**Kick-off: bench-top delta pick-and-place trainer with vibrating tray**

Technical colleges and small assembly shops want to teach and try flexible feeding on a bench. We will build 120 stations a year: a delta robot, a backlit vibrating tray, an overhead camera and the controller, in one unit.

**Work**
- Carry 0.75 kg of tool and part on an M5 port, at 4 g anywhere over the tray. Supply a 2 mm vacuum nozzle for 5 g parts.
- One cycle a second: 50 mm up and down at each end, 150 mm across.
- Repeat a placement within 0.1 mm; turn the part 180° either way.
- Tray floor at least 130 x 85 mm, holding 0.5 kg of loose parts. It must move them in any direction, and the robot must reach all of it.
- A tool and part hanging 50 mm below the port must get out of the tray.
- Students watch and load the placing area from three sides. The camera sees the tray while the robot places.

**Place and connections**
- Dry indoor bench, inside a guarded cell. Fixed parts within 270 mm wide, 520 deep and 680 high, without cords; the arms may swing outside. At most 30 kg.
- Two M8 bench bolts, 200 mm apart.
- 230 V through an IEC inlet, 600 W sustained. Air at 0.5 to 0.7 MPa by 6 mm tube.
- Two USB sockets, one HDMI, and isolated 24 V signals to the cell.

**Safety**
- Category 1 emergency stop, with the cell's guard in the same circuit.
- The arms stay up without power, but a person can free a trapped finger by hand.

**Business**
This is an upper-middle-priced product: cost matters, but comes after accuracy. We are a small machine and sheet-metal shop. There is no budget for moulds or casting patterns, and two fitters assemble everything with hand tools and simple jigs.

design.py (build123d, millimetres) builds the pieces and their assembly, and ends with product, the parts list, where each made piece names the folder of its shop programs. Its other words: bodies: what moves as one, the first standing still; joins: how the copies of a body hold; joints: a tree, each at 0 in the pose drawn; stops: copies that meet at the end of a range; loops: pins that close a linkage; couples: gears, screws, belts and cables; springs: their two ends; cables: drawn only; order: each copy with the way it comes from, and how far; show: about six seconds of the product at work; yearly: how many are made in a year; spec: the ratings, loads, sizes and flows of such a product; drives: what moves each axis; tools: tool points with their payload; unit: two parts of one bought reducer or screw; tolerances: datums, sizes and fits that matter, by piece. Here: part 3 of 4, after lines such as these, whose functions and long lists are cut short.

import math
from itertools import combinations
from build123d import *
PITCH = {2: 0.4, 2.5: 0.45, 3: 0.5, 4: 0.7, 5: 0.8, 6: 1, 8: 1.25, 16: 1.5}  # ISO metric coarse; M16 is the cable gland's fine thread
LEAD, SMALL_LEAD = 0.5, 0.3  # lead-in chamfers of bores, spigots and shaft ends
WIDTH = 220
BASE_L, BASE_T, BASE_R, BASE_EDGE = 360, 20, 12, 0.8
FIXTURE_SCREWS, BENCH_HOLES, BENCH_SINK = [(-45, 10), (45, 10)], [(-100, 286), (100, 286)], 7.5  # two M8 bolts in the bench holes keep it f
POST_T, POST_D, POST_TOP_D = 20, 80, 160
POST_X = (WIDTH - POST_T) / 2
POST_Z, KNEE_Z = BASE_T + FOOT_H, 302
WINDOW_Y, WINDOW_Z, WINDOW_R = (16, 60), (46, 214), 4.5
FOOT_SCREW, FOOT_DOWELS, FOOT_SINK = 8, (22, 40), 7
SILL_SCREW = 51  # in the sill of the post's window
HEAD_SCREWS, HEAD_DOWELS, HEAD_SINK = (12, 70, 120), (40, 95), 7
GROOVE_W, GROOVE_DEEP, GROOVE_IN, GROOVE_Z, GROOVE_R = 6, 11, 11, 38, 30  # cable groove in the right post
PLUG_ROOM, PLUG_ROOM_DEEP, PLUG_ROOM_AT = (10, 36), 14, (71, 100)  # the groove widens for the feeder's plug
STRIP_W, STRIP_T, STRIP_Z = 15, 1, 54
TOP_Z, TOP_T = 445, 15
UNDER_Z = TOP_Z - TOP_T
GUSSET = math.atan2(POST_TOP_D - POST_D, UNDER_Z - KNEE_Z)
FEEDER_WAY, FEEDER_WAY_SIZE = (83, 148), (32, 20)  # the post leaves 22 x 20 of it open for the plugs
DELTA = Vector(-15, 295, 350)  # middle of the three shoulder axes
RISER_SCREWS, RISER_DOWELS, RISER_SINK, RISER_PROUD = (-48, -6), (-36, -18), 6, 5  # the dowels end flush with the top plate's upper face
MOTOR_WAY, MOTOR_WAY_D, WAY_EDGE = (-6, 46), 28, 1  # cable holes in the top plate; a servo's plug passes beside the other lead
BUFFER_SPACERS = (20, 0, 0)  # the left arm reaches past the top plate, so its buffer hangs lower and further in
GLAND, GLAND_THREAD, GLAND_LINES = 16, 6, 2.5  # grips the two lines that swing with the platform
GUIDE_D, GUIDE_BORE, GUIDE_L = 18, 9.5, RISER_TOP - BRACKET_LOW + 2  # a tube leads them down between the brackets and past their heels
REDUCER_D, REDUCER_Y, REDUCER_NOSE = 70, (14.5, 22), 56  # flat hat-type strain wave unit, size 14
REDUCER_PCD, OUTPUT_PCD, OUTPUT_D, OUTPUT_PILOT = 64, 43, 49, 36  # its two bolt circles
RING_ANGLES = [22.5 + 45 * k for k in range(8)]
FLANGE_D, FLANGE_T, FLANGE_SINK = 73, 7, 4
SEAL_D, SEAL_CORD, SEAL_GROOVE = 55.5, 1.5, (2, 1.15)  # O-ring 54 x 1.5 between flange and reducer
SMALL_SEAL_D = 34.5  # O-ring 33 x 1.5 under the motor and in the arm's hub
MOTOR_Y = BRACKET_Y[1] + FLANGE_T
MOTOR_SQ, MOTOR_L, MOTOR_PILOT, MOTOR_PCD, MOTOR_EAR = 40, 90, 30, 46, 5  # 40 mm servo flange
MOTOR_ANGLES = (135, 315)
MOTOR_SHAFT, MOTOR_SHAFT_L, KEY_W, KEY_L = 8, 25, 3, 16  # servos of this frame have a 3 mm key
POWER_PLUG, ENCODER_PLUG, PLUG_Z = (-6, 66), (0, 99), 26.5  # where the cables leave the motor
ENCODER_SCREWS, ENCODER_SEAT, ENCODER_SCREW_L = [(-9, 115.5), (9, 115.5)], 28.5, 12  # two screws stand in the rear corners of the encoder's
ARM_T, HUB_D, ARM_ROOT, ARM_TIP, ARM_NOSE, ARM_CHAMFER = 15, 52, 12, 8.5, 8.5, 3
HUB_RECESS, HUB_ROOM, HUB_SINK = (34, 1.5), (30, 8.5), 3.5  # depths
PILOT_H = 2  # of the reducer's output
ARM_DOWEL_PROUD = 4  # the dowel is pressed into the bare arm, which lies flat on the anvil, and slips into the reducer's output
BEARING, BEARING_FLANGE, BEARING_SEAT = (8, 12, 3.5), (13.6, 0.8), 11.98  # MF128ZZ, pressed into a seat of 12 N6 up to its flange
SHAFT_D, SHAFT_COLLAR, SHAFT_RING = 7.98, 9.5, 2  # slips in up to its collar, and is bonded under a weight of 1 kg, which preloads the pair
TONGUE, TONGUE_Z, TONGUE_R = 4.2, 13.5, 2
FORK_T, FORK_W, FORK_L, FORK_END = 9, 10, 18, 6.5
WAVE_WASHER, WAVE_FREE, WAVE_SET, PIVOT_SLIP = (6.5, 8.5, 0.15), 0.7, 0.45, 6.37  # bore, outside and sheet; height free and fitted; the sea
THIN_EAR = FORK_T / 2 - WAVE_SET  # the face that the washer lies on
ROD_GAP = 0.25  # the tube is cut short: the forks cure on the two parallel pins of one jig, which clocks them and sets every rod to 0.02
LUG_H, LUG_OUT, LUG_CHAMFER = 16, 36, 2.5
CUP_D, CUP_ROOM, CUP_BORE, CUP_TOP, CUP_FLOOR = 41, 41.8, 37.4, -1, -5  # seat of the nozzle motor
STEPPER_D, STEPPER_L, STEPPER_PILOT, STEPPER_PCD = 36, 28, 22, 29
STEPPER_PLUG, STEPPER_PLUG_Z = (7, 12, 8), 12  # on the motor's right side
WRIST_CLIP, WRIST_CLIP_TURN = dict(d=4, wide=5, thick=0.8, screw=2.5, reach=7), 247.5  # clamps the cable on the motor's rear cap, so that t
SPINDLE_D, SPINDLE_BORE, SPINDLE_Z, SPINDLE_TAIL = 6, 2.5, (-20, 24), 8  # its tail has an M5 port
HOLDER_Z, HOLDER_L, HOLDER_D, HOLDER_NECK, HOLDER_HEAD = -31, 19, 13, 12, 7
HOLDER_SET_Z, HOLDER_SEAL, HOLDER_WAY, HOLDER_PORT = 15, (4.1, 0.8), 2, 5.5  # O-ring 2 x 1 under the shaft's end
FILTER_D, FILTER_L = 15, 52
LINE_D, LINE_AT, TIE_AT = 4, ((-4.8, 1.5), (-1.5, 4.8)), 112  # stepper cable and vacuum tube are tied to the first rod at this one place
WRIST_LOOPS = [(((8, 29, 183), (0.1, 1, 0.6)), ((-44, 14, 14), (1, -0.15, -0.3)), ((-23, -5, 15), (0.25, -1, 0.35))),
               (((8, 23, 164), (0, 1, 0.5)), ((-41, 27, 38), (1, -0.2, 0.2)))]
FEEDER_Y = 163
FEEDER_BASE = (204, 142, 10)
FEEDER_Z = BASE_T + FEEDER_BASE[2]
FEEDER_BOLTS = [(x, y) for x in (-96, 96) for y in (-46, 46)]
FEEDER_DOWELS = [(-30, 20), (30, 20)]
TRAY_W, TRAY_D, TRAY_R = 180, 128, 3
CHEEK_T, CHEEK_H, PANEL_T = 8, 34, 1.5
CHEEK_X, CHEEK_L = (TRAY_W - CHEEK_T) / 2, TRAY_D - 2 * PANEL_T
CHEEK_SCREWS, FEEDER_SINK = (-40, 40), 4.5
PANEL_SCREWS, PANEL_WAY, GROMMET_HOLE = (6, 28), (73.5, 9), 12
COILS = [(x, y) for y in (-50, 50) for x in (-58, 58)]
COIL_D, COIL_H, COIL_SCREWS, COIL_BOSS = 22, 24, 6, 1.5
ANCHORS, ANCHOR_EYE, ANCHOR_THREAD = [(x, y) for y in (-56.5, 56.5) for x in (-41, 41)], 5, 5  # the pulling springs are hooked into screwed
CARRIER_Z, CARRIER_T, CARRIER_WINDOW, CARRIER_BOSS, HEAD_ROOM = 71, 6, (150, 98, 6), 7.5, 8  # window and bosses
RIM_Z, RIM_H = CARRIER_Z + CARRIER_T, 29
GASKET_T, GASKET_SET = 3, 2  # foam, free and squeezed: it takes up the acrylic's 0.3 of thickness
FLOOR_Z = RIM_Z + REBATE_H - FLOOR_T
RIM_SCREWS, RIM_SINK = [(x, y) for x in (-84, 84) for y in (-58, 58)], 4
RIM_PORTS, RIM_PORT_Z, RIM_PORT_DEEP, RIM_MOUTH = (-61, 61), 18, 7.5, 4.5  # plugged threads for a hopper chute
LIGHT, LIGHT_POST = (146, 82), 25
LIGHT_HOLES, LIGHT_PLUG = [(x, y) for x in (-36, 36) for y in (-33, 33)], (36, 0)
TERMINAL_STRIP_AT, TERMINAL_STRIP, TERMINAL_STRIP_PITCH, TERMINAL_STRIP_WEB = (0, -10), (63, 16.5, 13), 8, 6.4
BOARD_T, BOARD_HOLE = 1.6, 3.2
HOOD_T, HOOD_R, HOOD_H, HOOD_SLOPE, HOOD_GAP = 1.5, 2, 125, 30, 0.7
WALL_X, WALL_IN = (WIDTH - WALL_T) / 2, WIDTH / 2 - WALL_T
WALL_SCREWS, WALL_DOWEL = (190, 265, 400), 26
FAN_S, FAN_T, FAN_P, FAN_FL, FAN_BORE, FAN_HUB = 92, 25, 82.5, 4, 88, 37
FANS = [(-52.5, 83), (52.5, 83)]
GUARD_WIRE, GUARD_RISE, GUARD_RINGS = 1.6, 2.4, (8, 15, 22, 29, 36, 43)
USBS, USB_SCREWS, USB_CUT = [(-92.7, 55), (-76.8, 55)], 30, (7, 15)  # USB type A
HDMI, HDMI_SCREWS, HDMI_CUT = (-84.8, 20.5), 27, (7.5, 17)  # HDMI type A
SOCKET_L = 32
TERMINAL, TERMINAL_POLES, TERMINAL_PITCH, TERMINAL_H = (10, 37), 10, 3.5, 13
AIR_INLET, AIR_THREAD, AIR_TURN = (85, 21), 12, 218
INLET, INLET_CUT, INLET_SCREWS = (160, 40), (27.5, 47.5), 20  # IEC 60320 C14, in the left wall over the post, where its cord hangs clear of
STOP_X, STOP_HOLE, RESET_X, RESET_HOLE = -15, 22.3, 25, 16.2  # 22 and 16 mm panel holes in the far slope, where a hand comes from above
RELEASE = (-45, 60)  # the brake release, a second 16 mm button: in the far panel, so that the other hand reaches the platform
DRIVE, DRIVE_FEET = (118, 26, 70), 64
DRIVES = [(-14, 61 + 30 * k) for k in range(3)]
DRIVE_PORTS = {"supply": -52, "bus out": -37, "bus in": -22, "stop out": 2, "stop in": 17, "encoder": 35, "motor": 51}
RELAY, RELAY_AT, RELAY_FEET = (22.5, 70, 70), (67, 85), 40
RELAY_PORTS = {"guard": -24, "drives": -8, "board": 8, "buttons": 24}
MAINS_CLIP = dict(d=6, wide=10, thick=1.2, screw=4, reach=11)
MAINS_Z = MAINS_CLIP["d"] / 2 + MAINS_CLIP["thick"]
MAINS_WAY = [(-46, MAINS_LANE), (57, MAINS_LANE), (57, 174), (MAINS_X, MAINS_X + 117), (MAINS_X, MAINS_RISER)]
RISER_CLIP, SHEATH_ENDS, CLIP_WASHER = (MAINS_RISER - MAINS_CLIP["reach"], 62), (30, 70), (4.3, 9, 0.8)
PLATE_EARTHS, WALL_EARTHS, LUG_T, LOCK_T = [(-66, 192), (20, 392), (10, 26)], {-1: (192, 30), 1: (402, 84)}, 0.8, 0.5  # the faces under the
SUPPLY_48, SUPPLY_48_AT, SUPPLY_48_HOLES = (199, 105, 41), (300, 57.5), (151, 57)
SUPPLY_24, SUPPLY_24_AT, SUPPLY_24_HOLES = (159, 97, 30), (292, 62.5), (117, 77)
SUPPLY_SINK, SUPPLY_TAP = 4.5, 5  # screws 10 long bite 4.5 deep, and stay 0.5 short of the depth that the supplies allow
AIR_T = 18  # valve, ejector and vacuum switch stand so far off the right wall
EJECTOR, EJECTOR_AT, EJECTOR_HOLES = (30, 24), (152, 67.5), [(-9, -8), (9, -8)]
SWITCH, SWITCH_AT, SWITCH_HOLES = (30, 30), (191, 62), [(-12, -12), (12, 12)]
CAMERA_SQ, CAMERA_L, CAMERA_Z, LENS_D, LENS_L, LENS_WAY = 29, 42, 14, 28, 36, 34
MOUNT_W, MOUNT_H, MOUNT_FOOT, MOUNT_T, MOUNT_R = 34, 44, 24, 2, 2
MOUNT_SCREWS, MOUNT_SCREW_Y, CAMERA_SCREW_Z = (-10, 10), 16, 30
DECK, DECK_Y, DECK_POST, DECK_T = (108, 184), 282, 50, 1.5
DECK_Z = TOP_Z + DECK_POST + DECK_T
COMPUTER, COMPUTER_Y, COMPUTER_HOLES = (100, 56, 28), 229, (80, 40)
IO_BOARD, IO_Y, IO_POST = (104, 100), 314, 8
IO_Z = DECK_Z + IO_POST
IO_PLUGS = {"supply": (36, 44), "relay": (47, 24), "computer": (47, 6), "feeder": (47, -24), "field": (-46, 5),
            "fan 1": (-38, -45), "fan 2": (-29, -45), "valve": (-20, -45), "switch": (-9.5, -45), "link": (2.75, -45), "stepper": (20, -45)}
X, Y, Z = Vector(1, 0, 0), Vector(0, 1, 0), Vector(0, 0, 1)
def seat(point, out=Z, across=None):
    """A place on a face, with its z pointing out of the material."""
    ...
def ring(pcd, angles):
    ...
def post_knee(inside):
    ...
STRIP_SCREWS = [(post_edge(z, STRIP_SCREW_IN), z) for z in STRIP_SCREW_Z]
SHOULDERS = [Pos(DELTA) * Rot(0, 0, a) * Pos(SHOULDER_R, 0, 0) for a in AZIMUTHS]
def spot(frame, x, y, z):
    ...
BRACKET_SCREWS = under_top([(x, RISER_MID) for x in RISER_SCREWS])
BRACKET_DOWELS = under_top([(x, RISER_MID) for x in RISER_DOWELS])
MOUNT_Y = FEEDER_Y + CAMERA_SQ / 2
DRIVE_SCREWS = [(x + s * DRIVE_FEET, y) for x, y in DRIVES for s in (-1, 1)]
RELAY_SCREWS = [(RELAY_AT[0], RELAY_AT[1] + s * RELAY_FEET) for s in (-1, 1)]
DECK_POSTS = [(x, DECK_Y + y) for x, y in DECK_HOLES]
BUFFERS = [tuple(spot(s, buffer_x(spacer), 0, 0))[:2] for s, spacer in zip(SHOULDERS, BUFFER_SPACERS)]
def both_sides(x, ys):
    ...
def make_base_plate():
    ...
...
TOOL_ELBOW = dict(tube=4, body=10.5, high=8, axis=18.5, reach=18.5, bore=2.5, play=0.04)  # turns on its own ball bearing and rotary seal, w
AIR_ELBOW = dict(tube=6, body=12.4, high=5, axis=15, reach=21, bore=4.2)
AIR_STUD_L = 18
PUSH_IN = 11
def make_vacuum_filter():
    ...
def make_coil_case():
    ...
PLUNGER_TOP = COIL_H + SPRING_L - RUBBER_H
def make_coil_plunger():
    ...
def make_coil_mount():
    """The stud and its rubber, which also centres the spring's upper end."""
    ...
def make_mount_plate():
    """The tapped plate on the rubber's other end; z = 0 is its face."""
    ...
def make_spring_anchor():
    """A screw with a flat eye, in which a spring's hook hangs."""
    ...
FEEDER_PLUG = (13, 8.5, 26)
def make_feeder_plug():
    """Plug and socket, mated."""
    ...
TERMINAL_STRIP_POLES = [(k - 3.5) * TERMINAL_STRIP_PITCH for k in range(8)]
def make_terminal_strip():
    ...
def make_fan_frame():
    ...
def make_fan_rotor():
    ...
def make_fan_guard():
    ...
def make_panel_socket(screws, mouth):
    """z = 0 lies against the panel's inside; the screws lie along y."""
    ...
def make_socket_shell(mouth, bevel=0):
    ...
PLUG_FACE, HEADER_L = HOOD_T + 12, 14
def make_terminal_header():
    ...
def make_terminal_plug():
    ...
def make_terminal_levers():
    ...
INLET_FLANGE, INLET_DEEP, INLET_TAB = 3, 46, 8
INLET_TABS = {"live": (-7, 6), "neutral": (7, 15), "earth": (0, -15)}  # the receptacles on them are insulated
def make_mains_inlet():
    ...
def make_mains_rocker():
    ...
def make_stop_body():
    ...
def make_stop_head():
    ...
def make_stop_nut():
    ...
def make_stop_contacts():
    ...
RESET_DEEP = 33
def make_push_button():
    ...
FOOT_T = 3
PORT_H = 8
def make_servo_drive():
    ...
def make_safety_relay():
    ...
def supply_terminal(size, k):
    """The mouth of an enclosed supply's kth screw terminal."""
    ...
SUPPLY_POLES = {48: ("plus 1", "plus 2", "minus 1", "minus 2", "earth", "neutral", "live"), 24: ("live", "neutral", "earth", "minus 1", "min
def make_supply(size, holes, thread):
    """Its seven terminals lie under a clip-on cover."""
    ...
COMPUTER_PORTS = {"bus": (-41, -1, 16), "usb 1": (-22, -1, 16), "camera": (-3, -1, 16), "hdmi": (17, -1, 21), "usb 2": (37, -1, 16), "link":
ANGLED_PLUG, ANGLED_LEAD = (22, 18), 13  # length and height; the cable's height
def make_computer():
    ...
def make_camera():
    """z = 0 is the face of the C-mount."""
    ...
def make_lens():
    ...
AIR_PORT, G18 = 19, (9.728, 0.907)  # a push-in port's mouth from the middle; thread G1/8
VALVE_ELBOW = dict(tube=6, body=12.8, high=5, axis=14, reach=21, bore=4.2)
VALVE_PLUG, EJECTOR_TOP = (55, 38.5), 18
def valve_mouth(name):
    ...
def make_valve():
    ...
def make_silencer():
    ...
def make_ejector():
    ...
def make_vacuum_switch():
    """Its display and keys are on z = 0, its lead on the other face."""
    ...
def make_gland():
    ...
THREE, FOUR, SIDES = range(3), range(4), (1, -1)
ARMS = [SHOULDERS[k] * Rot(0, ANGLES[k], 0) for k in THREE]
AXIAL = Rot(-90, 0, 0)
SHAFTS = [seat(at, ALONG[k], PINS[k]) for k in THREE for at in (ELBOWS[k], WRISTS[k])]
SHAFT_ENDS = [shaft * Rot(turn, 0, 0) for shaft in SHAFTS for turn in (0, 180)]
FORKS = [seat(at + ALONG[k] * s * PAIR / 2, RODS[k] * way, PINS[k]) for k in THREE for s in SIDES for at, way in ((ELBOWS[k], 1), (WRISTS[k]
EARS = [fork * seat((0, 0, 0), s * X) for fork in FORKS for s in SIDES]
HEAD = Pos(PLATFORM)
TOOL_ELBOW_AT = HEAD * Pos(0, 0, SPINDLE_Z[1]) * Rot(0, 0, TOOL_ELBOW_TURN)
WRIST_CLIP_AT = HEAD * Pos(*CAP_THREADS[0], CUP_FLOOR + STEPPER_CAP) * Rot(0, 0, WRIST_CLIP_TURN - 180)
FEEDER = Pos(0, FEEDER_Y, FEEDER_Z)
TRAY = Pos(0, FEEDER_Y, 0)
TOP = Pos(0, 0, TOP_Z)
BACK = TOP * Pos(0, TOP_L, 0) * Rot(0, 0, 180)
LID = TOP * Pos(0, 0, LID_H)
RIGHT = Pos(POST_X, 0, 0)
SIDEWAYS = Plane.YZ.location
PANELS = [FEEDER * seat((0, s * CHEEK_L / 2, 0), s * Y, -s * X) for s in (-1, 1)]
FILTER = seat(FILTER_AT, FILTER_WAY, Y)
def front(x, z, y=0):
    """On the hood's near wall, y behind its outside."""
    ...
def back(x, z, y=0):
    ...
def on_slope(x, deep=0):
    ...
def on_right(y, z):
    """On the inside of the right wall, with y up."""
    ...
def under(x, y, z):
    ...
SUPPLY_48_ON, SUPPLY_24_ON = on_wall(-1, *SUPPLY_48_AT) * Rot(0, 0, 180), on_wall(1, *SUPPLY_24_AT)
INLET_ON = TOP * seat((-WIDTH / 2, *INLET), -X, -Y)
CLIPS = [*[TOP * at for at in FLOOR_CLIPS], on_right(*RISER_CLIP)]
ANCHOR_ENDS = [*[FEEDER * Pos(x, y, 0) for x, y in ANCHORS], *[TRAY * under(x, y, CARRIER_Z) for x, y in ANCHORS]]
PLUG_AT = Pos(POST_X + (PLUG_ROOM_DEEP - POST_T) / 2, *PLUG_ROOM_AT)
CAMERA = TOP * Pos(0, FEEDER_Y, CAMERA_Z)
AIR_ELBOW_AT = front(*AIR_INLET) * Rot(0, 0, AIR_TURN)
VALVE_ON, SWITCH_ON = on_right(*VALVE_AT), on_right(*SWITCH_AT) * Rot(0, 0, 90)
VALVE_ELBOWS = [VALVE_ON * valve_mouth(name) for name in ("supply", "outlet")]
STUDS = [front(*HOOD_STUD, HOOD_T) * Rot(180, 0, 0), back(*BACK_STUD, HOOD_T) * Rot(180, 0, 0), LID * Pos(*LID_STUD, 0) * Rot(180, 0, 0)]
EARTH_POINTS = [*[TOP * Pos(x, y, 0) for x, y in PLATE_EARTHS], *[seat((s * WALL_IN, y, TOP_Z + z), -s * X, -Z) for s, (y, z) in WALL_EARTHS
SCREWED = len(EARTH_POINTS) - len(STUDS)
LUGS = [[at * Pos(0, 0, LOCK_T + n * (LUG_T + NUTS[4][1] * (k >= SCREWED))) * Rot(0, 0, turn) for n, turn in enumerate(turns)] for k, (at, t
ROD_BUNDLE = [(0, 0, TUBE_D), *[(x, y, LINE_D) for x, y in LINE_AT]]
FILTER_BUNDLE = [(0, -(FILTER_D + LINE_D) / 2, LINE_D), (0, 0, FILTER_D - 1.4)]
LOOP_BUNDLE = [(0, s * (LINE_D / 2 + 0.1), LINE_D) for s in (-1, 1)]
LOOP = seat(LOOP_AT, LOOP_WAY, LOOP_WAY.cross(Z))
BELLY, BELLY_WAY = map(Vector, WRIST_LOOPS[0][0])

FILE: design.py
SLEEVE_END = FORKS[0] * seat(BELLY, BELLY_WAY, BELLY_WAY.cross(Y))
CORE_BUNDLE = [(0, s * 1.35, 2.5) for s in SIDES]
CORE_TIE = TOP * seat((-55, 186, 50), -X, Y)

if __name__ == "__main__":
    foot_bar, bracket, flange, arm, cross_shaft, fork, rod = make_foot_bar(), make_shoulder_bracket(), make_motor_flange(), make_upper_arm(), make_cross_shaft(), make_fork(), make_rod()
    cheek, spring, coil_case, coil_plunger = make_feeder_cheek(), make_tray_spring(), make_coil_case(), make_coil_plunger()
    servo_case, servo_shaft, key, housing, output, generator = make_servo_case(), make_servo_shaft(), make_key(), make_reducer_housing(), make_reducer_output(), make_wave_generator()
    outer, inner, shaft_ring = make_bearing_outer(), make_bearing_inner(), make_ring(BEARING[0], SHAFT_COLLAR, SHAFT_RING)
    pivot_outer, pivot_inner, pivot, low_screw = make_pivot_outer(), make_pivot_inner(), make_pivot_screw(), make_low_screw(5)
    wave_washer, pull_spring, anchor, mains_clip, washer = make_wave_washer(), make_pull_spring(), make_spring_anchor(), make_p_clip(**MAINS_CLIP), make_ring(*CLIP_WASHER)
    push_button, button_nut = make_push_button(), make_nut(16, 18, 3)
    buffer, coil_mount, mount_plate, stud = make_buffer(), make_coil_mount(), make_mount_plate(), make_stud(4, 12)
    fan_frame, fan_rotor, guard, drive, levers = make_fan_frame(), make_fan_rotor(), make_fan_guard(), make_servo_drive(), make_terminal_levers()
    usb, usb_shell, lug = make_panel_socket(USB_SCREWS, USB_CUT), make_socket_shell(USB_CUT), make_earth_lug()

    filter_tie, flange_seal, end_washer = make_cable_tie(FILTER_BUNDLE, -X), make_o_ring(SEAL_D - SEAL_CORD, SEAL_CORD), make_ring(3.7, 11, 0.8)
    cap = {size: make_cap_screw(*size) for size in ((2, ENCODER_SCREW_L), (3, 10), (3, 16), (3, 18), (3, 25), (3, 30), (4, 8), (4, 10), (4, 12), (4, 25), (4, 40), (5, 20), (5, 35), (6, 20), (6, 35), (8, 12))}
    button = {size: make_button_screw(*size) for size in ((2.5, 6), (2.5, 10), (3, 6), (3, 8))}
    dowel = {size: make_dowel(*size) for size in ((3, 8), (4, 16), (4, 20), (5, 16), (5, 30))}
    standoff = {length: make_standoff(length) for length in (IO_POST, LIGHT_POST, DECK_POST)}
    pan, short_pan, sunk, plug, nut3, nut4 = make_pan_screw(8), make_pan_screw(6), make_sunk_screw(8), make_set_screw(3, 6), make_nut(3, *NUTS[3]), make_nut(4, *NUTS[4])
    lock_washer, lock_nut, small_seal = make_ring(4.3, 8, LOCK_T), make_lock_nut(), make_o_ring(SMALL_SEAL_D - SEAL_CORD, SEAL_CORD)
    valve_stud, valve_elbow = make_elbow_stud(G18[0], 6, 13, VALVE_ELBOW["high"], VALVE_ELBOW["bore"]), make_elbow_body(**VALVE_ELBOW)

    assembly = Compound(children=[
        make_base_plate(),  # Base plate-1
        *[Pos(s * POST_X, 0, BASE_T) * foot_bar for s in (-1, 1)],  # Foot bar
        Pos(-POST_X, 0, 0) * make_left_post(),  # Left post-1
        RIGHT * make_right_post(),  # Right post-1
        Pos(POST_X - POST_T / 2 - STRIP_T, 0, 0) * SIDEWAYS * make_cable_cover(),  # Cable cover-1
        TOP * make_top_plate(),  # Top plate-1
        *[Pos(x, y, BASE_T - BENCH_SINK) * cap[8, 12] for x, y in FIXTURE_SCREWS],  # Fixture screw
        *[under(x, y, FOOT_SINK) * cap[6, 35] for x, y in both_sides(POST_X, [FOOT_SCREW])],  # Foot screw
        *[Pos(x, y, WINDOW_Z[0]) * cap[5, 35] for x, y in both_sides(POST_X, [SILL_SCREW])],  # Sill screw
        *[Pos(x, y, POST_Z - 22) * dowel[5, 30] for x, y in both_sides(POST_X, FOOT_DOWELS)],  # Foot dowel
        *[Pos(x, y, TOP_Z - HEAD_SINK) * cap[6, 20] for x, y in both_sides(POST_X, HEAD_SCREWS)],  # Top screw
        *[Pos(x, y, UNDER_Z - 7) * dowel[5, 16] for x, y in both_sides(POST_X, HEAD_DOWELS)],  # Top dowel
        *[seat((POST_X - POST_T / 2 - STRIP_T, y, z), -X) * button[3, 6] for y, z in STRIP_SCREWS],  # Cable cover screw

        Pos(DELTA.X, DELTA.Y, UNDER_Z) * make_cable_guide(),  # Cable guide-1
        *[s * bracket for s in SHOULDERS],  # Shoulder bracket
        *[Pos(x, y, TOP_Z - RISER_SINK) * cap[5, 20] for x, y in BRACKET_SCREWS],  # Bracket screw
        *[Pos(x, y, UNDER_Z - RISER_PROUD) * dowel[4, 20] for x, y in BRACKET_DOWELS],  # Bracket dowel
        under(*BUFFERS[0], UNDER_Z) * make_standoff(BUFFER_SPACERS[0], 6),  # Buffer spacer-1
        *[under(x, y, UNDER_Z - spacer) * buffer for (x, y), spacer in zip(BUFFERS, BUFFER_SPACERS)],  # Arm buffer
        *[s * AXIAL * housing for s in SHOULDERS],  # Reducer housing
        *[a * AXIAL * output for a in ARMS],  # Reducer output
        *[s * AXIAL * generator for s in SHOULDERS],  # Wave generator
        *[s * AXIAL * Pos(0, 0, MOTOR_Y) * flange for s in SHOULDERS],  # Motor flange
        *[s * AXIAL * Pos(0, 0, REDUCER_Y[1] + SEAL_GROOVE[1] / 2) * flange_seal for s in SHOULDERS],  # Flange seal
        *[s * AXIAL * Pos(0, 0, MOTOR_Y - SEAL_GROOVE[1] / 2) * small_seal for s in SHOULDERS],  # Motor seal
        *[a * AXIAL * Pos(0, 0, ARM_T / 2 - PILOT_H - SEAL_GROOVE[1] / 2) * small_seal for a in ARMS],  # Hub seal
        *[s * seat((x, MOTOR_Y - FLANGE_SINK, z), Y) * cap[3, 18] for s in SHOULDERS for x, z in ring(REDUCER_PCD, RING_ANGLES)],  # Flange screw
        *[s * AXIAL * Pos(0, 0, MOTOR_Y) * servo_case for s in SHOULDERS],  # Servo motor
        *[s * Pos(x, y, ENCODER_SEAT) * cap[2, ENCODER_SCREW_L] for s in SHOULDERS for x, y in ENCODER_SCREWS],  # Plug screw
        *[s * AXIAL * Pos(0, 0, MOTOR_Y) * servo_shaft for s in SHOULDERS],  # Servo shaft
        *[s * seat((MOTOR_SHAFT / 2 - 1.8, KEY_Y, 0), X, Y) * key for s in SHOULDERS],  # Shaft key
        *[s * seat((x, MOTOR_Y + MOTOR_EAR, z), Y) * cap[4, 10] for s in SHOULDERS for x, z in ring(MOTOR_PCD, MOTOR_ANGLES)],  # Motor screw
        *[s * seat((0, SHAFT_TIP - 0.2, 0), -Y) * end_washer for s in SHOULDERS],  # End washer
        *[s * seat((0, SHAFT_TIP - 1, 0), -Y) * button[3, 6] for s in SHOULDERS],  # End screw
        *[a * arm for a in ARMS],  # Upper arm
        *[a * seat((ARM_DOWEL[0], ARM_T / 2 + ARM_DOWEL_PROUD, ARM_DOWEL[1]), -Y) * dowel[3, 8] for a in ARMS],  # Arm dowel
        *[a * seat((x, HUB_SINK - ARM_T / 2, z), -Y) * cap[3, 16] for a in ARMS for x, z in ring(OUTPUT_PCD, RING_ANGLES)],  # Arm screw

        *[at * cross_shaft for at in SHAFTS],  # Cross shaft
        *[at * Pos(0, 0, ARM_T / 2) * outer for at in SHAFT_ENDS],  # Bearing outer
        *[at * Pos(0, 0, ARM_T / 2) * inner for at in SHAFT_ENDS],  # Bearing inner
        *[at * Pos(0, 0, COLLAR_Z) * shaft_ring for at in SHAFT_ENDS[1::2]],  # Shaft ring
        *[at * fork for at in FORKS],  # Fork
        *[at * Pos(0, 0, FORK_T / 2) * pivot_outer for at in EARS],  # Pivot outer
        *[at * Pos(0, 0, TONGUE / 2) * pivot_inner for at in EARS],  # Pivot inner
        *[at * Pos(0, 0, THIN_EAR + WAVE_SET / 2) * wave_washer for at in EARS[1::2]],  # Wave washer
        *[at * Pos(0, 0, PIVOT_FACE) * pivot for at in EARS[::2]],  # Pivot screw
        *[at * Pos(0, 0, PIVOT_FACE) * low_screw for at in EARS[1::2]],  # Clamp screw
        *[at * Pos(0, 0, FORK_L + ROD_GAP) * rod for at in FORKS[::2]],  # Rod
        FORKS[0] * Pos(0, 0, TIE_AT) * make_cable_tie(ROD_BUNDLE, -X),  # Upper tie-1
        SLEEVE_END * make_cable_tie([(0, 0, LINE_D)], -X),  # Lower tie-1
        LOOP * make_cable_tie(LOOP_BUNDLE, -X),  # Loop tie-1

        HEAD * make_platform(),  # Platform-1
        HEAD * Pos(0, 0, CUP_FLOOR) * make_stepper_case(),  # Nozzle motor-1
        HEAD * make_stepper_shaft(),  # Hollow shaft-1
        HEAD * Pos(0, 0, STEPPER_PLUG_Z) * make_stepper_plug(),  # Motor plug-1
        WRIST_CLIP_AT * make_p_clip(**WRIST_CLIP),  # Wrist clip-1
        WRIST_CLIP_AT * Pos(0, 0, 2 * WRIST_CLIP["thick"]) * button[2.5, 6],  # Wrist clip screw-1
        *[HEAD * under(x, y, -LUG_H / 2) * button[2.5, 6] for x, y in STEPPER_BOLTS],  # Nozzle motor screw
        TOOL_ELBOW_AT * make_elbow_stud(5, 4, 7, TOOL_ELBOW["high"], TOOL_ELBOW["bore"]),  # Tool stud-1
        TOOL_ELBOW_AT * make_elbow_body(**TOOL_ELBOW),  # Tool elbow-1
        HEAD * Pos(0, 0, HOLDER_Z) * make_nozzle_holder(),  # Nozzle holder-1
        HEAD * Pos(0, 0, SPINDLE_Z[0] - HOLDER_SEAL[1] / 2) * make_o_ring(2, 1),  # Holder seal-1
        HEAD * seat((0, SPINDLE_FLAT + 4, HOLDER_Z + HOLDER_SET_Z), Y) * make_set_screw(3, 4),  # Holder set screw-1
        HEAD * Pos(0, 0, HOLDER_Z) * make_nozzle_collar(),  # Nozzle collar-1
        HEAD * Pos(0, 0, HOLDER_Z) * make_nozzle_tip(),  # Nozzle tip-1
        FILTER * make_vacuum_filter(),  # Vacuum filter-1
        *[FILTER * Pos(0, 0, z) * filter_tie for z in (-11.7, 11.7)],  # Filter tie

        FEEDER * make_feeder_base(),  # Feeder base-1
        *[FEEDER * Pos(x, y, 0) * cap[5, 20] for x, y in FEEDER_BOLTS],  # Feeder bolt
        *[Pos(x, FEEDER_Y + y, BASE_T - 10) * dowel[5, 16] for x, y in FEEDER_DOWELS],  # Feeder dowel
        *[FEEDER * Pos(s * CHEEK_X, 0, 0) * cheek for s in (-1, 1)],  # Feeder cheek
        *[FEEDER * under(x, y, FEEDER_SINK - FEEDER_BASE[2]) * cap[4, 12] for x, y in both_sides(CHEEK_X, CHEEK_SCREWS)],  # Cheek screw
        PANELS[0] * make_feeder_front(),  # Feeder front-1
        PANELS[1] * make_feeder_back(),  # Feeder back-1
        *[at * Pos(x, y, PANEL_T) * button[3, 8] for at in PANELS for x, y in both_sides(CHEEK_X, PANEL_SCREWS)],  # Panel screw
        PANELS[0] * Pos(*PANEL_WAY, PANEL_T) * make_grommet(),  # Grommet-1
        PLUG_AT * make_feeder_plug(),  # Feeder plug-1
        *[FEEDER * Pos(x, y, 0) * coil_case for x, y in COILS],  # Voice coil
        *[FEEDER * Pos(x, y, 0) * coil_plunger for x, y in COILS],  # Coil plunger
        *[FEEDER * Pos(x, y, PLUNGER_TOP) * coil_mount for x, y in COILS],  # Coil mount
        *[TRAY * Pos(x, y, CARRIER_Z) * mount_plate for x, y in COILS],  # Mount plate
        *[FEEDER * under(x, y, FEEDER_SINK - FEEDER_BASE[2]) * cap[3, 10] for x, y in COIL_BOLTS],  # Coil screw
        *[FEEDER * Pos(x, y, COIL_H) * spring for x, y in COILS],  # Tray spring
        *[at * anchor for at in ANCHOR_ENDS],  # Spring anchor
        *[FEEDER * Pos(x, y, ANCHOR_EYE) * pull_spring for x, y in ANCHORS],  # Pull spring
        FEEDER * Pos(*TERMINAL_STRIP_AT, 0) * make_terminal_strip(),  # Terminal strip-1
        *[FEEDER * Pos(x, y, TERMINAL_STRIP_WEB) * button[2.5, 10] for x, y in TERMINAL_STRIP_BOLTS],  # Strip screw
        *[FEEDER * Pos(x, y, 0) * standoff[LIGHT_POST] for x, y in LIGHT_HOLES],  # Light standoff
        FEEDER * Pos(0, 0, LIGHT_POST) * make_light_board(),  # Light board-1
        *[FEEDER * Pos(x, y, LIGHT_POST + BOARD_T) * short_pan for x, y in LIGHT_HOLES],  # Light screw
        TRAY * Pos(0, 0, CARRIER_Z) * make_tray_carrier(),  # Tray carrier-1
        *[TRAY * Pos(x, y, RIM_Z) * cap[3, 10] for x, y in COILS],  # Carrier screw
        TRAY * Pos(0, 0, FLOOR_Z - GASKET_T) * make_floor_gasket(),  # Floor gasket-1
        TRAY * Pos(0, 0, FLOOR_Z) * make_tray_floor(),  # Tray floor-1
        TRAY * Pos(0, 0, RIM_Z) * make_tray_rim(),  # Tray rim-1
        *[TRAY * Pos(x, y, RIM_Z + RIM_H - RIM_SINK) * cap[3, 30] for x, y in RIM_SCREWS],  # Rim screw
        *[TRAY * seat((x, s * (TRAY_D / 2 - LEAD), RIM_Z + RIM_PORT_Z), s * Y) * plug for s in (-1, 1) for x in RIM_PORTS],  # Rim plug

        *[TOP * Pos(x, y, 0) * drive for x, y in DRIVES],  # Servo drive
        TOP * Pos(*RELAY_AT, 0) * make_safety_relay(),  # Safety relay-1
        *[TOP * Pos(x, y, FOOT_T) * cap[4, 10] for x, y in DRIVE_SCREWS + RELAY_SCREWS],  # Unit screw
        *[at * lug for lugs in LUGS for at in lugs],  # Earth lug
        *[at * lock_washer for at in EARTH_POINTS],  # Toothed washer
        *[lugs[-1] * Pos(0, 0, LUG_T) * cap[4, 8] for lugs in LUGS[:SCREWED]],  # Earth screw
        TOP * Pos(DELTA.X, DELTA.Y, 0) * make_gland(),  # Gland-1
        *[at * mains_clip for at in CLIPS],  # Mains clip
        *[at * Pos(0, 0, 2 * MAINS_CLIP["thick"]) * washer for at in CLIPS],  # Clip washer
        *[at * Pos(0, 0, 2 * MAINS_CLIP["thick"] + CLIP_WASHER[2]) * cap[4, 10] for at in CLIPS],  # Clip screw
        CORE_TIE * make_cable_tie(CORE_BUNDLE, Y),  # Core tie-1
        TOP * Pos(0, MOUNT_Y, 0) * make_camera_mount(),  # Camera mount-1
        *[TOP * Pos(x, MOUNT_Y + MOUNT_SCREW_Y, MOUNT_T) * cap[4, 8] for x in MOUNT_SCREWS],  # Mount screw
        CAMERA * make_camera(),  # Camera-1
        CAMERA * make_lens(),  # Lens-1
        *[TOP * seat((x, MOUNT_Y + MOUNT_T, CAMERA_SCREW_Z), Y) * short_pan for x in MOUNT_SCREWS],  # Camera screw
        *[TOP * Pos(x, y, 0) * standoff[DECK_POST] for x, y in DECK_POSTS],  # Deck standoff
        Pos(0, DECK_Y, DECK_Z - DECK_T) * make_deck(),  # Deck-1
        *[Pos(x, y, DECK_Z) * short_pan for x, y in DECK_POSTS],  # Deck screw
        Pos(0, COMPUTER_Y, DECK_Z) * make_computer(),  # Computer-1
        *[under(x, y, DECK_Z - DECK_T) * short_pan for x, y in COMPUTER_SCREWS],  # Computer screw
        *[Pos(x, y, DECK_Z) * standoff[IO_POST] for x, y in IO_POSTS],  # Board standoff
        *[under(x, y, DECK_Z - DECK_T) * nut3 for x, y in IO_POSTS],  # Board nut
        Pos(0, IO_Y, IO_Z) * make_io_board(),  # IO board-1
        *[Pos(x, y, IO_Z + BOARD_T) * short_pan for x, y in IO_POSTS],  # Board screw

        TOP * Pos(-WALL_X, 0, 0) * make_left_wall(),  # Left wall-1
        TOP * Pos(WALL_X, 0, 0) * make_right_wall(),  # Right wall-1
        *[under(x, y, UNDER_Z) * cap[4, 25] for x, y in both_sides(WALL_X, WALL_SCREWS)],  # Wall screw
        *[Pos(x, y, TOP_Z - 9) * dowel[4, 16] for x, y in both_sides(WALL_X, [WALL_DOWEL])],  # Wall dowel
        SUPPLY_48_ON * make_supply(SUPPLY_48, SUPPLY_48_HOLES, 4),  # Drive supply-1
        *[TOP * seat((SUPPLY_SINK - WIDTH / 2, y, z), -X) * cap[4, 10] for y, z in SUPPLY_SCREWS[-1][1]],  # Drive supply screw
        SUPPLY_24_ON * make_supply(SUPPLY_24, SUPPLY_24_HOLES, 3),  # Logic supply-1
        *[TOP * seat((WIDTH / 2 - SUPPLY_SINK, y, z), X) * cap[3, 10] for y, z in SUPPLY_SCREWS[1][1]],  # Logic supply screw
        VALVE_ON * make_valve(),  # Valve-1
        *[at * valve_stud for at in VALVE_ELBOWS],  # Valve stud
        *[at * valve_elbow for at in VALVE_ELBOWS],  # Valve elbow
        VALVE_ON * valve_mouth("exhaust") * make_silencer(),  # Silencer-1
        on_right(*EJECTOR_AT) * make_ejector(),  # Ejector-1
        SWITCH_ON * make_vacuum_switch(),  # Vacuum switch-1
        *[on_right(y, z) * Pos(0, 0, AIR_T) * cap[3, 25] for y, z in AIR_BOLTS],  # Air unit screw

        TOP * make_hood(),  # Hood-1
        BACK * make_hood_back(),  # Hood back-1
        *[wall(x, z) * pan for wall in (front, back) for x, z in HOOD_SCREWS],  # Hood screw
        LID * make_lid(),  # Lid-1
        *[LID * Pos(x, y, HOOD_T) * pan for x, y in LID_SCREWS],  # Lid screw
        *[LID * Pos(x, y, HOOD_T) * fan_frame for x, y in FANS],  # Fan frame
        *[LID * Pos(x, y, HOOD_T) * fan_rotor for x, y in FANS],  # Fan rotor
        *[LID * at * guard for x, y in FANS for at in (Pos(x, y, HOOD_T + FAN_T), under(x, y, 0))],  # Fan guard
        *[LID * Pos(x, y, HOOD_T + FAN_T + GUARD_WIRE) * cap[4, 40] for x, y in FAN_SCREWS],  # Fan screw
        *[LID * under(x, y, -GUARD_WIRE) * lock_nut for x, y in FAN_SCREWS],  # Fan nut
        *[front(*at, HOOD_T) * usb for at in USBS],  # USB socket
        *[front(*at, HOOD_T) * usb_shell for at in USBS],  # USB shell
        front(*HDMI, HOOD_T) * make_panel_socket(HDMI_SCREWS, HDMI_CUT),  # HDMI socket-1
        front(*HDMI, HOOD_T) * make_socket_shell(HDMI_CUT, 2.2),  # HDMI shell-1
        *[front(x, z) * short_pan for x, z in SOCKET_SCREWS],  # Socket screw
        front(*TERMINAL, HOOD_T) * make_terminal_header(),  # Terminal header-1
        front(*TERMINAL, HOOD_T) * make_terminal_plug(),  # Terminal plug-1
        *[front(*TERMINAL, HOOD_T) * Pos(0, s * 4.9, PLUG_FACE - 2) * levers for s in (-1, 1)],  # Terminal levers
        *[front(x, z) * button[2.5, 6] for x, z in HEADER_SCREWS],  # Header screw
        front(*AIR_INLET) * make_elbow_stud(AIR_THREAD, AIR_STUD_L, 16, AIR_ELBOW["high"], AIR_ELBOW["bore"]),  # Air inlet stud-1
        AIR_ELBOW_AT * make_elbow_body(**AIR_ELBOW),  # Air inlet elbow-1
        front(*AIR_INLET, HOOD_T + 4) * make_nut(AIR_THREAD, 17, 4),  # Air inlet nut-1
        INLET_ON * make_mains_inlet(),  # Mains inlet-1
        INLET_ON * Pos(0, 14, INLET_FLANGE - 4) * make_mains_rocker(),  # Mains rocker-1
        *[INLET_ON * Pos(s * INLET_SCREWS, 0, INLET_FLANGE) * sunk for s in SIDES],  # Inlet screw
        on_slope(STOP_X) * make_stop_body(),  # Stop button-1
        on_slope(STOP_X) * make_stop_head(),  # Stop head-1
        on_slope(STOP_X, HOOD_T + 6) * make_stop_nut(),  # Stop nut-1
        on_slope(STOP_X) * make_stop_contacts(),  # Stop contacts-1
        on_slope(RESET_X) * push_button,  # Reset button-1
        on_slope(RESET_X, HOOD_T + 3) * button_nut,  # Reset nut-1
        back(*RELEASE) * push_button,  # Release button-1
        back(*RELEASE, HOOD_T + 3) * button_nut,  # Release nut-1
        *[at * stud for at in STUDS],  # Earth stud
        *[at * Pos(0, 0, LUG_T) * nut4 for lugs in LUGS[SCREWED:] for at in lugs],  # Earth nut
    ])


# ================================================================ cables and tubes
BLACK, GREY, RED, BLUE, BROWN = "black rubber", "grey plastic", "#b3202a plastic", "#2a55b0 plastic", "#6b4226 plastic"
EARTH, WHITE, YELLOW = "#8fb82a plastic", "#dcdedc plastic", "#d8b61e plastic"
BEND = 3.6  # radius of every bend, in diameters


def xyz(v):
    return [round(c, 3) for c in Vector(v)]


def run(d, *corners, body="frame"):
    """Points and directions along straight runs with round corners."""
    corners = [Vector(c) for c in corners]
    ways = [(b - a).normalized() for a, b in zip(corners, corners[1:])]
    points = [(corners[0], ways[0])]
    for corner, before, after in zip(corners[1:], ways, ways[1:]):
        tangent = BEND * d * math.tan(math.radians(before.get_angle(after)) / 2)
        points += [(corner - before * tangent, before), (corner + after * tangent, after)]
    points.append((corners[-1], ways[-1]))
    return [[body, xyz(p), xyz(way)] for (p, way), (last, _) in zip(points, [(corners[-1], None)] + points) if (p - last).length > 0.5]


def cable(d, finish, *corners, then=()):
    return {"d": d, "finish": finish, "through": run(d, *corners) + list(then)}


def inside(x, y, z):
    """A point in the hood, z above the top plate."""
    return Vector(x, y, TOP_Z + z)


def above(point, lane):
    return inside(point.X, point.Y, lane)

def over(d, finish, start, end, lane, *via):
    """Up from one plug, along a lane under the roof and down into another."""
    return cable(d, finish, start, above(start, lane), *[inside(x, y, lane) for x, y in via], above(end, lane), end)


def along(body, frame, x, y, z, way=Z):
    return [body, xyz(spot(frame, x, y, z)), xyz(spot(frame, *way) - frame.position)]


def drive_port(k, name):
    return inside(DRIVES[k][0] + DRIVE_PORTS[name], DRIVES[k][1], DRIVE[2] + PORT_H)


def relay_port(name, x=0):
    return inside(RELAY_AT[0] + x, RELAY_AT[1] + RELAY_PORTS[name], RELAY[2] + PORT_H)


def computer_port(name, out):
    x, way, _ = COMPUTER_PORTS[name]
    return [Vector(x, COMPUTER_Y + way * (ANGLED_PLUG[0] + 1 + far), DECK_Z + COMPUTER[2] + ANGLED_LEAD) for far in (0, out)]


def from_computer(d, finish, name, end, *via):
    """Level from its angled plug, and down into another."""
    start = computer_port(name, 0)[0]
    return cable(d, finish, start, *[Vector(x, y, start.Z) for x, y in (*via, (end.X, end.Y))], end)


def board_plug(name, x=0, y=0):
    return Vector(*IO_PLUGS[name], IO_Z + BOARD_T) + Vector(x, IO_Y + y, 0)


def supply_port(volts, pole, out):
    on, size = (SUPPLY_48_ON, SUPPLY_48) if volts == 48 else (SUPPLY_24_ON, SUPPLY_24)
    x, y, z = supply_terminal(size, SUPPLY_POLES[volts].index(pole))
    return [spot(on, x + far, y, z) for far in (0, out)]


def lug_end(point, n, out):
    return [spot(LUGS[point][n], 14 + far, 0, 2) for far in (0, out)]


def inlet_tab(name, out, up=0):
    x, y = INLET_TABS[name]
    return [spot(INLET_ON, x, y + up, -INLET_DEEP - INLET_TAB - far) for far in (0, out)]


def on_air_line(y, z):
    """In the plane of the pneumatic units' ports."""
    return inside(WALL_IN - AIR_T / 2, y, z)


def valve_port(k):
    return spot(VALVE_ELBOWS[k], VALVE_ELBOW["reach"], 0, VALVE_ELBOW["axis"])


def socket_end(at, y=HOOD_T + SOCKET_L):
    return inside(at[0], y, at[1])


def servo_cable(k, d, port, *plug_way):
    """From the motor up through the top plate, under the deck, and over into its drive."""
    start = [spot(SHOULDERS[k], *p) for p in plug_way]
    end, nest = drive_port(k, port), 2 - k
    low, high = [z + step * nest for z, step in SERVO_LEVELS[port]]
    riser = inside(end.X, 162 + 6 * nest, low)
    return cable(d, BLACK, *start, above(start[-1], low), *[inside(x, y, low) for x, y in SERVO_LANES[port][k]], riser, above(riser, high), above(end, high), end)


SERVO_LEVELS = {"motor": ((12, 12), (98, 6)), "encoder": ((6, 12), (95, 5))}  # under the deck and over the drives: the lowest lane, and the step to the next
SERVO_LANES = {"motor": ([(37, 240)], [], [(14, 330), (16, 255), (37, 215)]), "encoder": ([(-40, 227), (21, 225)], [(21, 240)], [(8, 335), (10, 250), (21, 210)])}


def feeder_cables(d, pole, riser, groove, mouth, *end):
    """From the board down the right post's groove to the plug, and the feeder's own tail from there in through its front."""
    start, (knee_y, knee_z) = board_plug("feeder", y=pole), post_knee(GROOVE_IN)
    top_z, low = knee_z + (FEEDER_WAY[1] - knee_y) / math.tan(GUSSET), FEEDER_Z + PANEL_WAY[1]
    plug = [(groove, knee_y, PLUG_ROOM_AT[1] + z) for z in (FEEDER_PLUG[2] / 2 + 2, 2 - FEEDER_PLUG[2] / 2)]
    return [cable(d, BLACK, start, above(start, 86), inside(*riser, 86), inside(*riser, 18), inside(riser[0], riser[0] + 122, 18), inside(groove, FEEDER_WAY[1], 18),
                  (groove, FEEDER_WAY[1], top_z), (groove, knee_y, knee_z), plug[0]),
            cable(d, BLACK, plug[1], (groove, knee_y, low + 13.5 + (93 - groove) / 2), (mouth, knee_y + groove - 92, low), *[spot(FEEDER, *p) for p in end])]


def socket_cable(d, at, rise, port, turn, past=0):
    """From a panel socket up beside the drives, and over their supply cables to the computer."""
    plug = computer_port(port, 8)
    return cable(d, BLACK, socket_end(at), socket_end(at, rise), inside(at[0] + past, rise, 113), inside(at[0] + past, turn, 113), inside(plug[0].X - 12, turn + 26, 113), *plug[::-1])


def coil_wire(coil, pole):
    """From the terminal strip to a voice coil; the near left pair stands in an arch behind the front panel."""
    (x, y), z = COILS[coil], 8 + 3 * pole
    side, far = math.copysign(1, x), math.copysign(1, y)
    start = (side * TERMINAL_STRIP_POLES[5 - pole + 2 * (far > 0)], TERMINAL_STRIP_AT[1] + far * TERMINAL_STRIP[1] / 2, 4.5)
    if coil == 0:
        arch = [(start[0], y - 7 + 2 * pole, z), (6 + 4 * pole, y - 7 + 2 * pole, 37 + pole), (-28, y - 7 + 2 * pole, 38 - pole), (-36, y, z)]
    else:
        arch = [(start[0], y, z)]
    return cable(1.6, (RED, "#5a1418 plastic")[pole], *[spot(FEEDER, *p) for p in (start, *arch, (x - side * COIL_D / 2, y, z))])


def to_filter(line):
    """The stepper's cable (0) or the vacuum tube (1), from the guide's mouth through the loop."""
    return [along("rod 1", LOOP, *LOOP_BUNDLE[line][:2], 0), *[along("rod 1", FILTER, *FILTER_BUNDLE[line][:2], z - FILTER_L / 2) for z in (0, PUSH_IN)]]


def from_filter(line):
    """On from the filter, over and down the first rod to its tie, and through the service loop."""
    (belly, heading), *lows = WRIST_LOOPS[line]
    return [*[along("rod 1", FILTER, *FILTER_BUNDLE[line][:2], FILTER_L / 2 - z) for z in (PUSH_IN, 0)],
            along("rod 1", FORKS[0], 4.2 * line - 20, 24, 56, -Y), *[along("rod 1", FORKS[0], *LINE_AT[line], TIE_AT + z) for z in (-18, 0)],
            along("rod 1", FORKS[0], *belly, Vector(heading).normalized()), *[along("platform", HEAD, *low, Vector(onward).normalized()) for low, onward in lows]]


def round_the_motor():
    """The stepper's cable through its clip and on to the plug; this part does not flex."""
    d, wide, thick, _, reach = WRIST_CLIP.values()
    return [*[along("platform", WRIST_CLIP_AT, -reach, s * wide / 2, d / 2 + thick, -Y) for s in SIDES],
            along("platform", HEAD, (STEPPER_D + STEPPER_PLUG[0]) / 2, -STEPPER_PLUG[1] / 2, STEPPER_PLUG_Z, Vector(0.2, 1, -0.15).normalized())]


def sheath_end(k, side, out=0):
    """Where a core leaves the mains cable's sheath, by the inlet (0) or by the 24 V supply (-1)."""
    x, y = MAINS_WAY[k]
    return inside(x, y + 1.3 * side, SHEATH_ENDS[k] + out)


CORES = (("live", BROWN, 1), ("neutral", BLUE, -1))
FAN_LEADS = [(x - math.copysign(11.5, x), y) for x, y in FANS]
DROP = [(DELTA.X + s * GLAND_LINES, DELTA.Y) for s in (-1, 1)]
DROP_Z = UNDER_Z - GUIDE_L

# Rails
#   230 V, 2.6 A: inlet with its 6.3 A slow fuse, two-pole switch and filter -> the 48 V supply beside it, in two short 1 mm2 cores that are tied together,
#     and -> the 24 V supply, in a sheathed cable H05VV-F 2 x 1 under six clips. The last clip at each end holds it, should a core come off.
#   Earth: inlet -> top plate -> both walls and their supplies, the near panel, the far panel and from that the lid. Posts, base, feeder and motors carry 48 V at most.
#   48 V, 7 A, and 24 A for 5 s: supply -> each servo drive by its own pair of 1.5 mm2 cores, with no contact in it.
#     All three shoulders at 9 N m and 1160 degrees a second give 547 W and draw 19 A; a cycle draws 4 A on average.
#   24 V, 6.5 A (150 W supply), in 1.5 mm2 cores -> I/O board, where each branch has a fuse that this supply can blow: 5.9 A in all.
#     2 A: computer. 2 A: safety relay, drive logic and brakes. 3.15 A: motion rail. 1.5 A: fans, valve, switch, light and the 3.3 V regulator. The terminal block's 24 V pole, 0.2 A, has an electronic limit.
#   3.3 V, 0.5 A: regulator on the I/O board, for its controller and the nozzle's encoder.
# Loads and inputs
#   Servo motors 1 to 3 (0.07 N m an ampere: 4.5 A rated, 5.9 A at the 9 N m that the drives allow, 36 V back EMF at 6000 rpm): drives 1 to 3 (5 A, 15 A peak),
#     by the 5.5 cables, whose fifth and sixth cores take the drive's 24 V brake output.
#   Encoders 1 to 3: the drives' encoder ports, by the 4.5 cables. The computer reaches the drives by one bus, from drive to drive.
#   Nozzle motor (1 A) and its absolute encoder: stepper driver and an input of the I/O board, by the 7-core cable beside the vacuum tube.
#   Voice coils (0.6 A each way): four H-bridges on the I/O board, each with its own stroke and phase, by the 8-core feeder cable, its plug and the terminal strip.
#   Light board (0.16 A): a transistor, by the other feeder cable and the same plug. Valve (0.13 A), fans (0.12 A each) and vacuum switch: plugs of the I/O board.
#   Terminal block: four optocoupled inputs, and four optocoupled outputs of 0.2 A that bear a short circuit, on the cell's own 24 V and 0 V.
#   Stop button: two contacts in the safety relay's circuit, in series with those of the cell's guard, which come in on four poles of the terminal block.
#     It is a stop of category 1 (SS1). Two of the relay's contacts open at once: the drives' quick-stop input, and the motion rail (2.8 A), which feeds nozzle motor and
#     voice coils and enables the outputs. The motors then brake along the planned path at the planned 4 g, so never past the end of the move (29 ms and 17 mm in a pick
#     stroke, 0.1 s from full speed; each drive ramps down by itself if the bus is silent), and hold until their brakes have fallen in, 40 ms later.
#     After 0.3 s, with no software between, the three delayed contacts open both safe-torque-off channels (50 mA) and the brakes' 24 V (0.75 A).
#     All close again only when the reset button is pressed and let go.
#   Brake release: while this button is held, one pole takes the brakes' 24 V from ahead of the relay's contact, and the other raises the drives' release input; both by its own
#     cable to the relay's terminals and the yellow cable from drive to drive. Torque stays off, and the arms are moved by hand, to free a finger or to set them on the pin gauge.
#   Camera, USB and HDMI sockets, I/O board: ports of the computer.
# A cable's cores fan out to their terminals at its ends, and the lid's fan and earth leads have 200 of slack, so that it can be laid aside
CABLES = [
    *[cable(2.5, finish, *inlet_tab(pole, out, 1.5), *[spot(CORE_TIE, *CORE_BUNDLE[k][:2], z) for z in (1 - out, 10)], supply_port(48, pole, 0)[0])
      for k, (pole, finish, out) in enumerate((("live", BROWN, 12), ("neutral", BLUE, 14)))],
    cable(MAINS_CLIP["d"], GREY, sheath_end(0, 0), *[inside(x, y, MAINS_Z) for x, y in MAINS_WAY], sheath_end(-1, 0)),
    *[cable(2.5, finish, *inlet_tab(pole, 10, -1.5), sheath_end(0, side, 9), sheath_end(0, side)) for pole, finish, side in CORES],
    *[cable(2.5, finish, sheath_end(-1, side), sheath_end(-1, side, 4), *supply_port(24, pole, 22.5 + 1.3 * side)[::-1]) for pole, finish, side in CORES],
    cable(2.5, EARTH, *inlet_tab("earth", 14), inside(-42, INLET[0], 2.5), *lug_end(0, 0, 18)[::-1]),
    cable(2.5, EARTH, *lug_end(0, 1, 17.5), lug_end(3, 0, 0)[0]),
    cable(2.5, EARTH, *lug_end(3, 1, 20), *supply_port(48, "earth", 10.5)[::-1]),
    cable(2.5, EARTH, *lug_end(1, 0, 12), *lug_end(4, 0, 67)[::-1]),
    cable(2.5, EARTH, *lug_end(4, 1, 4), *supply_port(24, "earth", 4)[::-1]),
    cable(2.5, EARTH, *lug_end(2, 0, 10), *lug_end(5, 0, 10)[::-1]),
    cable(2.5, EARTH, *lug_end(1, 1, 20), *lug_end(6, 0, 16)[::-1]),
    cable(2.5, EARTH, *lug_end(6, 1, 36), *lug_end(7, 0, 12)[::-1]),
    *[cable(5, GREY, *supply_port(48, SUPPLY_POLES[48][k], 14), above(Vector(port.X, 150), 107 - 5.5 * k), above(port, 107 - 5.5 * k), port) for k in THREE for port in [drive_port(k, "supply")]],
    *[cable(3, finish, *supply_port(24, pole, 13), inside(58 - x, 382, 82 + x), above(board_plug("supply", -x), 82 + x), board_plug("supply", -x)) for finish, pole, x in ((BLACK, "minus 2", 2.5), (RED, "plus 1", -2.5))],
    over(5, GREY, board_plug("relay"), relay_port("board", -5), 112, (62, 250)),
    from_computer(3.5, GREY, "supply", board_plug("computer"), (36, 296)),
    from_computer(3.5, BLACK, "link", board_plug("link")),
    cable(4, YELLOW, *[spot(on_slope(STOP_X, 22), -x, 0, 0) for x in (19, 36)], inside(56, 355, 116), inside(70, 230, 116), above(relay_port("buttons", 2.5), 116), relay_port("buttons", 2.5)),
    cable(2.5, YELLOW, on_slope(RESET_X, RESET_DEEP).position, on_slope(RESET_X, RESET_DEEP + 10).position, on_slope(STOP_X + 19, RESET_DEEP + 10).position),
    cable(4, YELLOW, *[back(*RELEASE, y).position for y in (RESET_DEEP, RESET_DEEP + 10)], inside(63, 352, 80), inside(65, 325, 116), inside(75, 235, 116),
          above(relay_port("buttons", 7.5), 116), relay_port("buttons", 7.5)),
    cable(4, YELLOW, *[socket_end((TERMINAL[0] + 12, TERMINAL[1]), y) for y in (HOOD_T + HEADER_L, 30)], inside(RELAY_AT[0], 30, 94), above(relay_port("guard"), 94), relay_port("guard")),
    over(4, YELLOW, relay_port("drives"), drive_port(0, "stop in"), 93, (48, 50), (20, 48)),
    *[over(4, YELLOW, drive_port(k, "stop out"), drive_port(k + 1, "stop in"), 93) for k in range(2)],

    *[servo_cable(k, 5.5, "motor", (*POWER_PLUG, PLUG_Z), (POWER_PLUG[0], MOTOR_WAY[1], PLUG_Z)) for k in THREE],
    *[servo_cable(k, 4.5, "encoder", (*ENCODER_PLUG, PLUG_Z), (0, 89.5, PLUG_Z), (1, 77, 47), (1, MOTOR_WAY[1], 62)) for k in THREE],
    from_computer(4, BLUE, "bus", drive_port(2, "bus in"), (-41, 170)),
    *[over(4, BLUE, drive_port(k + 1, "bus out"), drive_port(k, "bus in"), 93) for k in range(2)],
    from_computer(4, BLACK, "camera", spot(CAMERA, 0, 0, CAMERA_L + PORT_H)),
    socket_cable(4, USBS[1], 60, "usb 2", 118), socket_cable(5, HDMI, 80, "hdmi", 128), socket_cable(4, USBS[0], 60, "usb 1", 140, 3.2),
    cable(6, GREY, socket_end(TERMINAL, HOOD_T + HEADER_L), socket_end(TERMINAL, 38), inside(48, 38, 113), inside(48, 255, 113), above(board_plug("field"), 113), board_plug("field")),
    *[over(1.5, finish, spot(LID, x + side, y, HOOD_T), board_plug(f"fan {k + 1}", side), 117.5, (x + side, 190 + side), (9 * k - 38 + side, 245 + side))
      for k, (x, y) in enumerate(FAN_LEADS) for finish, side in ((RED, -1), (BLACK, 1))],
    over(2.5, BLACK, spot(VALVE_ON, *VALVE_PLUG, 8), board_plug("valve"), 104, (82, 140), (60, 205)),
    cable(2.5, BLACK, spot(SWITCH_ON, 0, 0, AIR_T), spot(SWITCH_ON, 0, 0, AIR_T + 12), inside(70, SWITCH_AT[0], 107), inside(56, 222, 107), above(board_plug("switch"), 107), board_plug("switch")),

    *feeder_cables(4.5, -3, (61, 254), 93.2, PANEL_WAY[0] - 1.6, (PANEL_WAY[0] - 1.6, TERMINAL_STRIP_AT[1], PANEL_WAY[1]), (TERMINAL_STRIP[0] / 2, TERMINAL_STRIP_AT[1], PANEL_WAY[1])),
    *feeder_cables(3, 10, (66, 270), 97.6, PANEL_WAY[0] + 2.3, (PANEL_WAY[0] + 2.3, LIGHT_PLUG[1], PANEL_WAY[1]), (*LIGHT_PLUG, PANEL_WAY[1]), (*LIGHT_PLUG, LIGHT_POST)),
    *[coil_wire(coil, pole) for coil in range(4) for pole in range(2)],

    cable(LINE_D, BLACK, board_plug("stepper"), above(board_plug("stepper"), 100.5), inside(63, 238, 100.5), inside(63, 238, 42.5), inside(18, 325, 42.5), inside(DROP[0][0], 325, 42.5), inside(*DROP[0], 42.5), (*DROP[0], DROP_Z),
          then=[*to_filter(0), *from_filter(0), *round_the_motor()]),

    # Air: inlet -> valve -> ejector. Vacuum: ejector -> switch -> filter -> rotary elbow -> hollow shaft -> nozzle. With the valve shut, the nozzle vents through the ejector's silencer.
    cable(6, WHITE, inside(AIR_INLET[0], AIR_STUD_L, AIR_INLET[1]), inside(AIR_INLET[0], AIR_STUD_L + 15, AIR_INLET[1]), valve_port(0) - Y * 15, valve_port(0)),
    cable(6, WHITE, valve_port(1), on_air_line(EJECTOR_AT[0] - AIR_PORT, EJECTOR_AT[1])),
    over(LINE_D, WHITE, on_air_line(EJECTOR_AT[0], EJECTOR_AT[1] + EJECTOR_TOP), on_air_line(SWITCH_AT[0], SWITCH_AT[1] + AIR_PORT), 104),
    cable(LINE_D, WHITE, on_air_line(SWITCH_AT[0], SWITCH_AT[1] - AIR_PORT), on_air_line(SWITCH_AT[0], 25), inside(68, 202, 28), inside(50, 214, 44), inside(DROP[1][0], 250, 44), inside(*DROP[1], 44), (*DROP[1], DROP_Z), then=to_filter(1)),
    {"d": LINE_D, "finish": WHITE, "through": [*from_filter(1), along("platform", TOOL_ELBOW_AT, TOOL_ELBOW["reach"], 0, TOOL_ELBOW["axis"], -X)]},
]


# ================================================================ pieces
FRAME_GREY, ARM_GREY, BLUE_ANODISED, STEEL, BLACK_PLASTIC = "#7d7a74 anodised aluminium", "#4a4a4c anodised aluminium", "#5f8fd0 anodised aluminium", "stainless steel", "#26262a plastic"
AL, AL_HARD, AL_SHEET, GALVANISED = "aluminium 6061-T6", "aluminium 7075-T6", "aluminium 5052-H32", "galvanised steel DX51D"


def made(material, finish, *names):
    return {name: {"folder": name.lower().replace(" ", "_"), "material": material, "finish": finish} for name in names}


def standard(size, *names, finish=STEEL):
    return {name: {"bought": size, "finish": finish} for name in names}


def unit(name, finish, material, grams, threads=()):
    return {"bought": name, "finish": finish, "material": material, "grams": grams, **({"threads": list(threads)} if threads else {})}


def thread(d, start, way, long, male=False, pitch=None):
    return {"male": male, "d": d, "pitch": pitch or PITCH[d], "from": xyz(start), "to": xyz(Vector(start) + way * long)}


def tapped(d, places, z, way, long):
    return [thread(d, (x, y, z), way, long) for x, y in places]


def standoff_unit(length, d=3):
    return unit(f"hexagon standoff M{d}x{length}, male and female", "brass", "brass", round(0.022 * d * d * length, 1), [thread(d, (0, 0, 0), -Z, 2 * d, True), thread(d, (0, 0, length), -Z, 2 * d)])


REDUCER = "strain wave reducer, flat hat unit 14 with crossed roller bearing and Oldham coupling, 30 to 1, 4 N m"
SERVO = "servo motor 48 V 100 W, 4.5 A, 6000 rpm at most, 40 mm flange, with 24 V brake, absolute encoder and shaft seal"
STEPPER = "hollow shaft stepper motor 36 round x 28, 1 A, 0.1 N m, with absolute encoder and clamped bearings for 100 N thrust and 2 N m tilt"
COIL = "voice coil actuator 24 V 40 ohm, 4 N, 6 N peak, 4 mm stroke, with guide"
RUBBER_MOUNT = "rubber mount 10 x 10, M3 stud and tapped hole, 70 Shore"
SHAFT_BEARING, FORK_BEARING = "flanged ball bearing MF128ZZ, 8 x 12 x 3.5, radial play MC5", "flanged ball bearing FR144ZZEE, 3.175 x 6.35 x 2.78, wide inner ring, radial play MC5"
FAN, NOZZLE, TIE = "fan 24 V 2.9 W, 92 x 25", "sprung vacuum nozzle M5, 2 mm", "cable tie 2.5 mm"
USB, HDMI_LEAD, MAINS_INLET = "USB A panel socket with lead", "HDMI A panel socket with lead", "IEC C14 inlet 230 V 10 A with fuse, rocker switch and filter"
TERMINAL_PLUG, STOP_BUTTON = "spring terminal plug, 2 x 10 poles at 3.5", "emergency stop button 22 mm, two opening contacts"
ROTARY_ELBOW, LARGE_ELBOW, BULKHEAD_ELBOW = "rotary push-in elbow M5 for 4 mm tube, with ball bearing, 500 rpm", "push-in elbow G1/8 for 6 mm tube", "push-in bulkhead elbow M12 for 6 mm tube"

PIECES = {
    **made(AL, FRAME_GREY, "Base plate", "Foot bar", "Left post", "Right post", "Top plate", "Left wall", "Right wall", "Shoulder bracket", "Feeder base", "Feeder cheek"),
